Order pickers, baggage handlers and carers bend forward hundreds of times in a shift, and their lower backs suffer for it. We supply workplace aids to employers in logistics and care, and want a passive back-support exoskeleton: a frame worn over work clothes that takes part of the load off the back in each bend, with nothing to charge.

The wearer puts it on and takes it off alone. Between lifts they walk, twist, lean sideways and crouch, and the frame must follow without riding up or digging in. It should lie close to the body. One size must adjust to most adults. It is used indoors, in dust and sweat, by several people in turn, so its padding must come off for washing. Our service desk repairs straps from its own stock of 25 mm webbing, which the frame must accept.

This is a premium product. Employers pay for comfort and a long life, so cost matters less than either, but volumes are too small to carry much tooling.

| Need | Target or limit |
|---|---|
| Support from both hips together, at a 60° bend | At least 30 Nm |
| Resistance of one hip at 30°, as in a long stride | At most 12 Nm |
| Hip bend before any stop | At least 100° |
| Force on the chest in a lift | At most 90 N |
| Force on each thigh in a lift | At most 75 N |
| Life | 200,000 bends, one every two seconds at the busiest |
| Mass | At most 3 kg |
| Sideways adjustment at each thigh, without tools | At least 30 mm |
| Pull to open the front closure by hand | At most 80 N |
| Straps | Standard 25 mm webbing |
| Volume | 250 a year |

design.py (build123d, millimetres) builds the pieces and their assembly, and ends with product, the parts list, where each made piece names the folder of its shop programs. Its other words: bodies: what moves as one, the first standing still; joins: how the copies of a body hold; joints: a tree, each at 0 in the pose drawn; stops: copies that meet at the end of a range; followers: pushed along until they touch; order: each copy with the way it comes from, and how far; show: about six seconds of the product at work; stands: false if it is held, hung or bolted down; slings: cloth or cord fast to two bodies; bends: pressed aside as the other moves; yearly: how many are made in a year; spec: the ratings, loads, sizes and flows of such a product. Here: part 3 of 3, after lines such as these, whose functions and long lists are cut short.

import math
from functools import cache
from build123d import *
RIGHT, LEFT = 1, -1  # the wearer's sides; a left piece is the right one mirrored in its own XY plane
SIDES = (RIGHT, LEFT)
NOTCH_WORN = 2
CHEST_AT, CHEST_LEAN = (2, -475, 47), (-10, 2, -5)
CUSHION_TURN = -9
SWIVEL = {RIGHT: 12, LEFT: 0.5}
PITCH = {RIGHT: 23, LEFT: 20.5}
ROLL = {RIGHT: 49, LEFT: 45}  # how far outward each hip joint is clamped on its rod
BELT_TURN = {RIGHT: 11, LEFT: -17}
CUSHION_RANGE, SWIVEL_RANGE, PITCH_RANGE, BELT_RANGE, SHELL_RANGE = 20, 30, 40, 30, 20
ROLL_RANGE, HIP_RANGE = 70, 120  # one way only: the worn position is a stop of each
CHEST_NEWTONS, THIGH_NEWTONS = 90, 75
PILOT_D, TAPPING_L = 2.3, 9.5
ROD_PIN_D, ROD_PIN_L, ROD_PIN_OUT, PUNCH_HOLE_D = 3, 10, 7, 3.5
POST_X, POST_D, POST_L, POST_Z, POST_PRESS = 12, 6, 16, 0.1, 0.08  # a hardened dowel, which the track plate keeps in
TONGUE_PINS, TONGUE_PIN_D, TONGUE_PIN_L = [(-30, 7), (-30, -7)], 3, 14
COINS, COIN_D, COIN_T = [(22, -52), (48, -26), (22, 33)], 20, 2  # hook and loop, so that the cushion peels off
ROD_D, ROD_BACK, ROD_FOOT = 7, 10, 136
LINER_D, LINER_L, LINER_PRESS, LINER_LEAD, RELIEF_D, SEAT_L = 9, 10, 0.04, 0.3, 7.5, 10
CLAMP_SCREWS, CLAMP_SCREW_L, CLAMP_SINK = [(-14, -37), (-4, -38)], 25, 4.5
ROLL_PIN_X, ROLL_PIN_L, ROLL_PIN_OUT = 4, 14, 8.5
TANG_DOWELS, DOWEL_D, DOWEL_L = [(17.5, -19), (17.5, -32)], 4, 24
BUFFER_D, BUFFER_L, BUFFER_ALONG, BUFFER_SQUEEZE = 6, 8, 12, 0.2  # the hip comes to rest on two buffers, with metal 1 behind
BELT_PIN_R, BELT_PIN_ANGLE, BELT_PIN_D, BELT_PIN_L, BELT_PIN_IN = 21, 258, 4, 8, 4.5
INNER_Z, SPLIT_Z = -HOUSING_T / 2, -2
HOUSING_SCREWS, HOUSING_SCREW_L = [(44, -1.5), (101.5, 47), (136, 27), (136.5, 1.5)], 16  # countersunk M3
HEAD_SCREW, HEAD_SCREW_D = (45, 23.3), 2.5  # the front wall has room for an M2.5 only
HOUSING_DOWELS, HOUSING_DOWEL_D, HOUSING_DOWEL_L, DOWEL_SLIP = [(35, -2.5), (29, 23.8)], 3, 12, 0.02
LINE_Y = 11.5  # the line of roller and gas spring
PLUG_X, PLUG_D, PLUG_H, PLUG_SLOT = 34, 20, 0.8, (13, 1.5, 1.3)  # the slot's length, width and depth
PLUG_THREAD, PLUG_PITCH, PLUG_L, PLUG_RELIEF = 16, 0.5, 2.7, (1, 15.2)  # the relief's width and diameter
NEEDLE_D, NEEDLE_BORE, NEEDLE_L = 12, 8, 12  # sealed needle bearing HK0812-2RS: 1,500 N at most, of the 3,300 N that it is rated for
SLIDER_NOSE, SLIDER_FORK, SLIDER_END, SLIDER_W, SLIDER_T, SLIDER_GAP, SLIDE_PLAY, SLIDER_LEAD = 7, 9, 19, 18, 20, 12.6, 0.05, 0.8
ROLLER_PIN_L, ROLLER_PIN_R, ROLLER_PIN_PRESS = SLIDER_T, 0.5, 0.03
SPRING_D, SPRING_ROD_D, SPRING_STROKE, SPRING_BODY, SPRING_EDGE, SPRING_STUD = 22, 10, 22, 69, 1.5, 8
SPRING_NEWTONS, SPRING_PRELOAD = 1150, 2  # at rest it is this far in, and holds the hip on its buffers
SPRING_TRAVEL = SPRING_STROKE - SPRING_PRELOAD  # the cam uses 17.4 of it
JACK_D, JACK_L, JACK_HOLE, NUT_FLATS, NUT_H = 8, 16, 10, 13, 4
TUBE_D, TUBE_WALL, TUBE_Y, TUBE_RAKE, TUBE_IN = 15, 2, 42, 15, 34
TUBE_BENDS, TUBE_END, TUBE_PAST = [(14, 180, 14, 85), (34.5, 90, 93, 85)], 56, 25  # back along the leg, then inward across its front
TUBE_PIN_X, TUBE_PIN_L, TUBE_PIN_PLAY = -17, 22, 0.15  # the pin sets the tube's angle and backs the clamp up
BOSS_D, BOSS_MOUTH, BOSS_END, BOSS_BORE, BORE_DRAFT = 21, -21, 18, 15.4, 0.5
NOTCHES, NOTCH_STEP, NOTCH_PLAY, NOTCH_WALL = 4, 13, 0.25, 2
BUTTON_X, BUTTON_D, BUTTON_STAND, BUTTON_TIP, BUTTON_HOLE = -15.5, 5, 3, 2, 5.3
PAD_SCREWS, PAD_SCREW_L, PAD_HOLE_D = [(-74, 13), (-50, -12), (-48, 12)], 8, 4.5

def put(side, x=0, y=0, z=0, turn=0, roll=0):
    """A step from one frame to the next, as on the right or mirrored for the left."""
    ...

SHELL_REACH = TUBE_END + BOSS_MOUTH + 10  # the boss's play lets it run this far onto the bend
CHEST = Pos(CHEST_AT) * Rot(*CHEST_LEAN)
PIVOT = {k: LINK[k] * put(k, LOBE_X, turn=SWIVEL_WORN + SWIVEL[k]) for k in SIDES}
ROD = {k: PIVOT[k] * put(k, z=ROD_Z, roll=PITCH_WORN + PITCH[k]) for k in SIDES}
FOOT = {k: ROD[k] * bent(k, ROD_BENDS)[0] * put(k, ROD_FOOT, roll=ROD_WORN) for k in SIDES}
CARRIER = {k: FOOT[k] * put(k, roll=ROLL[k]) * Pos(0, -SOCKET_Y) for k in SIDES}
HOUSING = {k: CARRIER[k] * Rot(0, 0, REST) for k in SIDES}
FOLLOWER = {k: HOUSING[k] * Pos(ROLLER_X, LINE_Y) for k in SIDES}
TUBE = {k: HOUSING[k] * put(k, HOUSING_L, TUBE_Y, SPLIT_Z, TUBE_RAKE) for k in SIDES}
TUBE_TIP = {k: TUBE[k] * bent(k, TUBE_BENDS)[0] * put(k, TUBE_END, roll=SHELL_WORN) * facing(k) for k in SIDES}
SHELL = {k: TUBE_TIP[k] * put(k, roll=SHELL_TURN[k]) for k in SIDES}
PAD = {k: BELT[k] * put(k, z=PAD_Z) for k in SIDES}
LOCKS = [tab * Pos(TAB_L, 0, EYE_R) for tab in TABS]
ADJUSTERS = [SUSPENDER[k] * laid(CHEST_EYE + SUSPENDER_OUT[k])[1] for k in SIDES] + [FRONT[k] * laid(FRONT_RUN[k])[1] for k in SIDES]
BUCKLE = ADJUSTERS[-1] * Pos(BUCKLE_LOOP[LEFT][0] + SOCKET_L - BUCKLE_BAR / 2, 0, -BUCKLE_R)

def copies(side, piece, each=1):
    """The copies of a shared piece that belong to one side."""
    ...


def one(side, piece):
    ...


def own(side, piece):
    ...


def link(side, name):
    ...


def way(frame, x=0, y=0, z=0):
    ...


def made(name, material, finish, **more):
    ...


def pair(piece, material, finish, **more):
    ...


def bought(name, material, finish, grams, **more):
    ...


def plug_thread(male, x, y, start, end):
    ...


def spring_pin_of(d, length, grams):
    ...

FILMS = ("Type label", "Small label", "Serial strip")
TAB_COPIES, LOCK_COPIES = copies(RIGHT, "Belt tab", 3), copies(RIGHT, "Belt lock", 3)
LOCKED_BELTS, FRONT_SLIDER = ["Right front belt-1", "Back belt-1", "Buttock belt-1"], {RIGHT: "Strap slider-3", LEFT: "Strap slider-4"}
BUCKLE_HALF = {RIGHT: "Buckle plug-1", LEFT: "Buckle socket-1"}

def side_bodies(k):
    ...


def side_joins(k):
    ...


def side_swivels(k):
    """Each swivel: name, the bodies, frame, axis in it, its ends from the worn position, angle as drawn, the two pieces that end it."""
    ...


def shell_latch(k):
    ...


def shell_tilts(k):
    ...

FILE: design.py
SPREAD = {"right rod swivel": {"left rod swivel": -20}, "right belt swivel": {"left rod swivel": -20},
          "left rod swivel": {"left chest pitch": 19}, "left hip roll": {"right rod swivel": -20}}


def joint(k, name, on, moves, frame, axis, **more):
    if link(k, name) in SPREAD:
        more["after"] = SPREAD[link(k, name)]
    return {"name": link(k, name), "type": "hinge", "on": on if on == "chest" else link(k, on), "moves": link(k, moves),
            "at": [round(v, 3) for v in frame.position], "axis": way(frame, *axis), **more}


def side_joints(k):
    # The hip roll is turned to its stop, or toed out from there, and clamped.
    # With its button pressed in, a shell slides out as far as the tube's bend, or inward off the tube; in a notch it only tilts.
    # The other swivels turn freely until the body sets them, and the gas spring returns the hip.
    # In a lift each rod also bows by about 60 mm; that motion is not listed
    clamp = [one(k, "Rod sleeve"), own(k, "cam carrier")]
    swivels = [joint(k, name, on, moves, frame, axis, range=[end - drawn for end in ends], holds_by=clamp if name == "hip roll" else "load", lifted=True)
               for name, on, moves, frame, axis, ends, drawn, _ in side_swivels(k)]
    return [*swivels,
            joint(k, "hip", "carrier", "thigh", HOUSING[k], (0, 0, 1), range=[0, HIP_RANGE], holds_by="load", lifted=True),
            joint(k, "spring stroke", "thigh", "slider", FOLLOWER[k], (1, 0, 0), type="slide", range=[0, SPRING_TRAVEL]),
            joint(k, "roller spin", "slider", "roller", FOLLOWER[k], (0, 0, 1)),
            joint(k, "shell mount", "thigh", "shell", SHELL[k], (1, 0, 0), type="turn-slide", comes_out=True, holds_by=shell_latch(k), lifted=True,
                  range={"slide": [-SHELL_REACH, TUBE_PAST - BOSS_MOUTH], "turn": shell_tilts(k)})]


def side_stops(k):
    return [{"joint": link(k, "hip"), "at": 0, "between": [own(k, "outer housing"), copies(k, "Rest buffer", 2)[0]]},
            {"joint": link(k, "hip"), "at": HIP_RANGE, "between": [own(k, "outer housing"), own(k, "cam carrier")]},
            *[{"joint": link(k, name), "at": end - drawn, "between": between}
              for name, *_, ends, drawn, between in side_swivels(k) for end in ends],
            *[{"joint": link(k, "shell mount.turn"), "at": end, "between": shell_latch(k)} for end in shell_tilts(k)]]


def side_loads(k):
    """In a lift the chest presses forward on the pad and the thigh on its shell. Both sides bear the same."""
    return [{"on": own(k, "cushion carrier"), "newtons": CHEST_NEWTONS / 2, "way": way(CHEST, z=1)},
            {"on": one(k, "Thigh shell"), "newtons": THIGH_NEWTONS, "way": way(SHELL[k], z=1)}]


def step(what, frame=None, x=0, y=0, z=0):
    """Pieces that come in from (x, y, z) of a frame."""
    what = {"put": [what] if isinstance(what, str) else what}
    return what | {"from": way(frame, *Vector(x, y, z).normalized()), "travel": Vector(x, y, z).length} if frame is not None else what


def group(name, steps, *comes):
    return [{"group": name, "steps": steps}, step("@" + name, *comes)]


def leg_steps(k):
    """One side from the thigh shell to the chest pivot. The hip joint is built up in its outer half, with its spring slack."""
    hip, carrier, inward, outward = HOUSING[k], CARRIER[k], -40 * k, 40 * k
    bushes, buffers = copies(k, "Pivot bush", 2), copies(k, "Rest buffer", 2)
    roller = [step(one(k, "Roller")), step([one(k, "Needle cup"), one(k, "Needle cage")], hip, z=20)]
    follower = [step(one(k, "Slider")), *group(link(k, "cam roller"), roller, hip, -30), step(one(k, "Roller pin"), hip, z=30),
                step([one(k, "Gas spring rod"), one(k, "Gas spring tube")], hip, 20)]
    cam = [step(own(k, "cam carrier")), step(buffers[0], carrier, z=inward), step(one(k, "Cam"), carrier, y=45), step(buffers[1], carrier, z=inward),
           step([*copies(k, "Cam dowel", 2), one(k, "Belt stop pin")], carrier, z=inward)]
    # The screw goes in with its nut: its tip against the slack spring keeps the nut in its room while the housing is shut
    jack = [step(one(k, "Preload nut")), step(one(k, "Preload screw"), hip, 25)]
    tube = [step(own(k, "thigh tube")), step(one(k, "Tube pin"), TUBE[k], y=30), step(one(k, "Shell button"), TUBE_TIP[k], 75), step(one(k, "Tube plug"), TUBE_TIP[k], 20)]
    lid = [step(own(k, "inner housing")), step(bushes[1], hip, z=outward), step([one(k, film) for film in FILMS], hip, z=inward)]
    sleeve = [step(one(k, "Rod sleeve")), step(one(k, "Sleeve liner"), FOOT[k], -20)]
    rod = [step(own(k, "torso rod")), step(one(k, "Pivot piece"), ROD[k], -30), step(one(k, "Pitch pin"), PIVOT[k] * put(k, roll=PITCH[k]), z=inward)]
    return [step(own(k, "outer housing")), step([bushes[0], *copies(k, "Housing dowel", 2)], hip, z=inward),
            *group(link(k, "cam and carrier"), cam, carrier, -20, -55),
            step(one(k, "Pivot pin"), hip, z=outward), {"group": link(k, "follower"), "steps": follower},
            step("@" + link(k, "follower")) | {"path": [way(hip, SPRING_PRELOAD), way(hip, z=inward)]}, *group(link(k, "screw and nut"), jack, hip, 0, 0, inward),
            *group(link(k, "pinned tube"), tube, hip, 0, 0, inward), *group(link(k, "housing lid"), lid, hip, 0, 0, inward),
            step([*copies(k, "Housing screw", 4), one(k, "Front wall screw")], hip, z=inward),  # then the preload screw is run in until the roller touches, and 1.6 turns more
            step(one(k, "Grease plug"), hip, z=inward), step(one(k, "Thigh shell"), TUBE_TIP[k], 60), *group(link(k, "lined sleeve"), sleeve, FOOT[k], -40),
            *group(link(k, "rod and pivot"), rod, FOOT[k], -45), step(one(k, "Socket pin"), FOOT[k], z=inward), step(copies(k, "Clamp screw", 2), hip, z=outward),
            step(own(k, "belt plate"), hip, z=inward), *[step(copies(k, piece, 2)[i], hip, z=z) for i, z in enumerate((outward, inward)) for piece in ("Pivot cap", "Cap screw")]]


def chest_steps(k):
    track = [step(one(k, "Track plate")), step(one(k, "Stud bar"), CHEST, z=15)]
    return [step(one(k, "Pivot cover"), CHEST, z=-20), step(copies(k, "Cover screw", 4), CHEST, z=-20),
            *group(link(k, "track"), track, CHEST, 0, 0, -20), step(copies(k, "Track screw", 3), CHEST, z=-20)]


def cushion_steps(k):
    return [step(what, CHEST, z=-20) for what in (own(k, "cushion carrier"), copies(k, "Stud screw", 3), copies(k, "Cushion coin", 3), one(k, "Chest cushion"))]


def threaded(*straps):
    return [step(strap) | {"in_place": "threaded"} for strap in straps]


def pad_steps(k):
    """A pad is sewn on the bench, the right one with its belt locks, and then screwed to its plate."""
    nuts = [step(one(k, "Nut plate")), step(copies(k, "Pad nut", 3), PAD[k], z=-10 * k)]
    pad = [step(own(k, "pad cover")), step(own(k, "pad stiffener"), PAD[k], z=-20 * k), *group(link(k, "pad nuts"), nuts, PAD[k], 0, 0, -20 * k),
           *[step(own(k, f"pad {layer}"), PAD[k], z=-30 * k) for layer in ("cushion", "lining", "binding")]]
    if k == RIGHT:
        pad += [*[step(lock, place, z=10) for lock, place in zip(LOCK_COPIES, LOCKS)], *threaded(*TAB_COPIES)]
    return [*group(link(k, "hip pad"), pad, PAD[k], 0, 0, -8 * k), step(copies(k, "Pad screw", 3), PAD[k], z=10 * k)]


def both(**moves):
    return {link(k, name.replace("_", " ")): value for name, value in moves.items() for k in SIDES}


def shells_in(notch):
    return {link(k, "shell mount.slide"): -notch * NOTCH_STEP for k in SIDES}


def shells_tilted(angle):
    return {link(k, "shell mount.turn"): k * angle for k in SIDES}


TAKEN_UP = {link(k, name): value - drawn[k] for k in SIDES
            for name, value, drawn in (("rod swivel", 0, SWIVEL), ("chest pitch", 36, PITCH), ("hip roll", 0, ROLL), ("belt swivel", 0, BELT_TURN))}


def stride(k):
    """One thigh swings forward, and the pelvis sways under the chest."""
    sway = {link(side, "rod swivel"): TAKEN_UP[link(side, "rod swivel")] - 5 * side * k for side in SIDES}
    return sway | {link(k, "hip"): 45, link(-k, "hip"): 0, "cushion turn": 8 * k - CUSHION_TURN}


BLACK, CLOTH, WEBBING, ANODISED = "#1c1c1e plastic", "#1d1e22 fabric", "#262a31 fabric", "#232427 anodised"
SNAP_BUCKLE = "quick-release buckle for 25 mm webbing, with round bars"
GAS_SPRING = (f"gas spring {SPRING_ROD_D}/{SPRING_D}, stroke {SPRING_STROKE}, {SPRING_NEWTONS} N, M6 stud and plain foot, made to length, with a grease chamber for use rod-up, "
              "long-life seals rated for 250,000 cycles, paired within 5%")
NEEDLE_BEARING = "drawn cup needle bearing HK0812-2RS, sealed, 8 x 12 x 12"
TONGUE_SIDE = [step("Left chest link-1"), step("Tongue-1", CHEST, 45), step(["Tongue pin-1", "Tongue pin-2"], CHEST, z=-20)]
POST_SIDE = [step("Right chest link-1"), step("Snap post-1", CHEST, z=-20)]
CHEST_PIECES = ["Tongue-1", "Tongue pin-1", "Tongue pin-2", "Snap post-1",
                *[c for k in SIDES for c in (own(k, "chest link"), one(k, "Pivot cover"), *copies(k, "Cover screw", 4), one(k, "Track plate"), *copies(k, "Track screw", 3))]]
# With the chest pad shut, the two carriers' lugs meet and they turn as one.
CUSHION_PIECES = [c for k in SIDES for c in (own(k, "cushion carrier"), one(k, "Chest cushion"), one(k, "Stud bar"), *copies(k, "Stud screw", 3),
                                             *copies(k, "Cushion coin", 3))]
CUSHION_JOINT = {"name": "cushion turn", "type": "hinge", "on": "chest", "moves": "cushions", "at": list(CHEST_AT), "axis": way(CHEST, z=1),
                 "range": [-CUSHION_RANGE - CUSHION_TURN, CUSHION_RANGE - CUSHION_TURN], "holds_by": "load", "lifted": True}
BODIES = {"chest": CHEST_PIECES, "cushions": [*CUSHION_PIECES, "Left suspender-1", "Crossing keeper-1"], **side_bodies(RIGHT), **side_bodies(LEFT)}
# The straps hang between two bodies, and their sliders, buckle and keeper with them; each is listed with one of the two
SLINGS = [*[[own(k, "suspender"), "cushions", link(-k, "pad")] for k in SIDES],
          *[[belt, "right pad", "left pad"] for belt in LOCKED_BELTS]]
CHEST_FRAME = [c for k in SIDES for c in (own(k, "chest link"), one(k, "Pivot cover"), one(k, "Pivot piece"), one(k, "Track plate"), own(k, "torso rod"))]
PUSHED_ASIDE = {
    "Crossing keeper-1": ["Left torso rod-1"],
    "Left suspender-1": [*CHEST_FRAME, "Cover screw-6"],
    "Right suspender-1": [*CHEST_FRAME, "Tongue-1", "Snap post-1", "Track screw-6", *[f"Cover screw-{i}" for i in (1, 2, 4, 7)]],
    "Buttock belt-1": ["Right inner housing-1", "Right outer housing-1", "Gas spring tube-1", "Gas spring rod-1", "Housing screw-2", "Right thigh tube-1"],
    "Right front belt-1": ["Right inner housing-1"]}
HARNESS = [*[step(f"Strap slider-{i + 1}", place, z=10) for i, place in enumerate(ADJUSTERS)], step(list(BUCKLE_HALF.values()), BUCKLE, z=20),
           *threaded("Left front belt-1", *LOCKED_BELTS, "Right suspender-1", "Left suspender-1", "Crossing keeper-1")]

# Nothing here is electric: there is no supply, drive, sensor or cable. The wearer is the load that turns every axis.
product = {
    "name": "Passive back-support exoskeleton",
    "yearly": 250,
    "pieces": {
        **pair("chest link", "PA12", BLACK), **made("Tongue", "aluminium 7075-T6", ANODISED), **made("Pivot cover", "aluminium 6061-T6", ANODISED),
        **made("Track plate", "aluminium 5052-H32", "aluminium"), **made("Stud bar", "brass C360", "brass"),
        **pair("cushion carrier", "PA12", BLACK), **made("Chest cushion", "foam", "#24252a rubber"),
        **made("Pivot piece", "acetal (POM)", BLACK), **pair("torso rod", "spring steel", "#101012 paint"),
        **made("Rod sleeve", "stainless steel 303", "stainless steel"), **pair("cam carrier", "aluminium 6061-T6", ANODISED),
        **made("Cam", "case-hardening steel 16MnCr5", "nickel"),
        **made("Pivot pin", "steel C45", "steel"), **made("Pivot cap", "aluminium 6061-T6", ANODISED),
        **made("Right inner housing", "aluminium 6061-T6", ANODISED, threads=plug_thread(False, PLUG_X, LINE_Y, INNER_Z, -SLIDER_T / 2)),
        **made("Left inner housing", "aluminium 6061-T6", ANODISED, threads=plug_thread(False, PLUG_X, LINE_Y, -INNER_Z, SLIDER_T / 2)),
        **pair("outer housing", "aluminium 6061-T6", ANODISED),
        **made("Grease plug", "aluminium 6061-T6", "aluminium", threads=plug_thread(True, 0, 0, -PLUG_RELIEF[0], -PLUG_L)),
        **made("Type label", "PET", "#dfe2e6 plastic"), **made("Small label", "PET", "#7d7a86 plastic"), **made("Serial strip", "PET", "#a9adb3 plastic"),
        **made("Slider", "phosphor bronze", "bronze"), **made("Roller", "bearing steel 100Cr6", "steel"),
        **pair("thigh tube", "aluminium 6061-T6", "#f2d00c paint"), **made("Thigh shell", "PP", "#0c0c0e plastic"),
        **pair("belt plate", "PA12", BLACK), **pair("pad cover", "fabric", CLOTH), **pair("pad stiffener", "PP", BLACK, flexible=True),
        **pair("pad binding", "fabric", CLOTH), **pair("pad cushion", "foam", "#3a3a3e rubber"), **pair("pad lining", "fabric", "#2b2a30 fabric"),
        **made("Nut plate", "aluminium 5052-H32", "aluminium"),
        **pair("suspender", "fabric", WEBBING), **made("Crossing keeper", "fabric", CLOTH), **pair("front belt", "fabric", CLOTH),
        **made("Back belt", "fabric", CLOTH), **made("Buttock belt", "fabric", CLOTH), **made("Belt tab", "fabric", CLOTH),
        "Tongue pin": spring_pin_of(TONGUE_PIN_D, TONGUE_PIN_L, 0.5),
        "Snap post": bought(f"hardened dowel pin {POST_D} m6 x {POST_L}, stainless, ISO 8734", "stainless steel 420", "stainless steel", 3.5),
        "Cushion coin": bought(f"self-adhesive hook-and-loop coin {COIN_D}, a mated pair", "fabric", CLOTH, 0.3),
        "Cover screw": {"bought": f"TAPPING 2.9x{TAPPING_L}"},
        "Track screw": {"bought": f"TAPPING 2.9x{TAPPING_L}"},
        # The stud, cap, housing and preload screws go in with medium thread locker.
        "Stud screw": {"bought": "ISO10642 M3x10"},
        "Pitch pin": spring_pin_of(ROD_PIN_D, ROD_PIN_L, 0.4),
        "Socket pin": bought(f"coiled spring pin, heavy duty, ISO 8748 {ROD_PIN_D} x {ROLL_PIN_L}", "spring steel", "blackened steel", 0.6, flexible=True),
        "Sleeve liner": bought(f"plastic plain bush {ROD_D} x {LINER_D} x {LINER_L}, fibre-filled, for 80 MPa", "PA6-GF30", "#55565a plastic", 0.4),
        "Shell button": bought(f"snap button clip {BUTTON_D} mm, single, for {TUBE_D} mm tube", "spring steel", "zinc steel", 2.4, flexible=True),
        "Tube plug": bought(f"domed ribbed end plug for round tube {TUBE_D} x {TUBE_WALL}", "LDPE", "#0c0c0e plastic", 0.8),
        "Cam dowel": {"bought": f"ISO2338 {DOWEL_D}x{DOWEL_L}"},
        "Clamp screw": {"bought": f"ISO4762 M4x{CLAMP_SCREW_L}", "finish": "stainless steel"},
        "Belt stop pin": {"bought": f"ISO2338 {BELT_PIN_D}x{BELT_PIN_L}"},
        "Cap screw": {"bought": "ISO7380 M5x12", "finish": "stainless steel"},
        "Housing screw": {"bought": f"ISO10642 M3x{HOUSING_SCREW_L}"},
        "Front wall screw": {"bought": f"ISO10642 M{HEAD_SCREW_D}x{HOUSING_SCREW_L}"},
        "Housing dowel": {"bought": f"ISO2338 {HOUSING_DOWEL_D}x{HOUSING_DOWEL_L}"},
        "Pivot bush": bought("flanged composite bush 10 x 12 x 7, flange 18", "steel DC01", "zinc steel", 2.9),
        "Rest buffer": bought(f"polyurethane round cord {BUFFER_D}, 90 Shore A, cut to {BUFFER_L}", "rubber", "black rubber", 0.3),
        "Preload nut": {"bought": f"ISO4035 M{JACK_D}"},
        "Preload screw": {"bought": f"ISO4026 M{JACK_D}x{JACK_L}", "finish": "blackened steel"},
        "Gas spring tube": bought(GAS_SPRING, "mild steel S235", "black paint", 85),
        "Gas spring rod": bought(GAS_SPRING, "steel C45", "chrome", 40,
                                 threads=[{"male": True, "d": 6, "pitch": 1, "from": [0, 0, 0], "to": [0, 0, SPRING_STUD]}]),
        "Roller pin": bought(f"cylindrical bearing roller {NEEDLE_BORE} x {ROLLER_PIN_L}, hardened and ground, DIN 5402", "bearing steel 100Cr6", "steel", 7.8),
        "Needle cup": bought(NEEDLE_BEARING, "bearing steel 100Cr6", "steel", 2),
        "Needle cage": bought(NEEDLE_BEARING, "bearing steel 100Cr6", "steel", 1.3),
        "Tube pin": {"bought": f"ISO2338 {DOWEL_D}x{TUBE_PIN_L}"},
        "Pad screw": {"bought": f"ISO7380 M4x{PAD_SCREW_L}", "finish": "blackened steel"},
        "Pad nut": {"bought": "CLINCH M4", "finish": "stainless steel"},
        "Belt lock": bought("ladder lock for 25 mm webbing", "acetal (POM)", BLACK, 2.5),
        "Strap slider": bought("tri-glide slider for 25 mm webbing", "acetal (POM)", BLACK, 1.8),
        "Buckle socket": bought(SNAP_BUCKLE, "acetal (POM)", BLACK, 3.2),
        "Buckle plug": bought(SNAP_BUCKLE, "acetal (POM)", BLACK, 2.8),
    },
    "bodies": BODIES,
    # The chest link is pulled apart by hand to take the device off; it is listed shut, as one body
    "joins": [["Tongue-1", "Snap post-1", "snap"], ["Snap post-1", "Right chest link-1", "press"],
              *[[pin, piece, "press"] for pin in ("Tongue pin-1", "Tongue pin-2") for piece in ("Tongue-1", "Left chest link-1")],
              *side_joins(RIGHT), *side_joins(LEFT),
              *[[belt, "Left pad cover-1", "sew"] for belt in ("Left front belt-1", *LOCKED_BELTS[1:])],
              # Each tab is sewn to itself round its lock's first bar. The belt wraps the second by 225 degrees, and its pull nips its tail
              *[join for strip, lock, belt in zip(TAB_COPIES, LOCK_COPIES, LOCKED_BELTS)
                for join in ([strip, "Right pad cover-1", "sew"], [strip, lock, "sew"], [lock, belt, "clamp"])]],
    "slings": SLINGS,
    "joints": [CUSHION_JOINT, *side_joints(RIGHT), *side_joints(LEFT)],
    "stops": [*side_stops(RIGHT), *side_stops(LEFT)],
    "bends": [*map(shell_latch, SIDES), *[[strap, piece] for strap, pieces in PUSHED_ASIDE.items() for piece in pieces]],
    "followers": [{"joint": link(k, "spring stroke"), "between": [one(k, "Roller"), one(k, "Cam")], "toward": -1} for k in SIDES],
    "order": [*TONGUE_SIDE, *group("post side", POST_SIDE, CHEST, 45),
              *[s for k in SIDES for s in [*group(link(k, "side"), leg_steps(k), CHEST, 0, 0, -25), *chest_steps(k)]],
              *[s for k in SIDES for s in cushion_steps(k)], *pad_steps(LEFT), *pad_steps(RIGHT), *HARNESS],
    "show": [{"move": shells_in(NOTCH_WORN), "seconds": 0.5},
             {"move": TAKEN_UP, "seconds": 1.1},
             {"move": both(hip=85) | shells_tilted(-12), "seconds": 1.4},  # a lift
             {"move": both(hip=0) | shells_tilted(0), "seconds": 1.1},
             {"move": stride(RIGHT), "seconds": 0.8},
             {"move": stride(LEFT), "seconds": 0.8},
             {"move": both(hip=0, chest_pitch=0, rod_swivel=0, hip_roll=0, belt_swivel=0) | shells_in(0) | {"cushion turn": 0}, "seconds": 1.1}],
    "stands": False,
    "spec": {"grams": 2500,
             "loads": side_loads(RIGHT)},
}
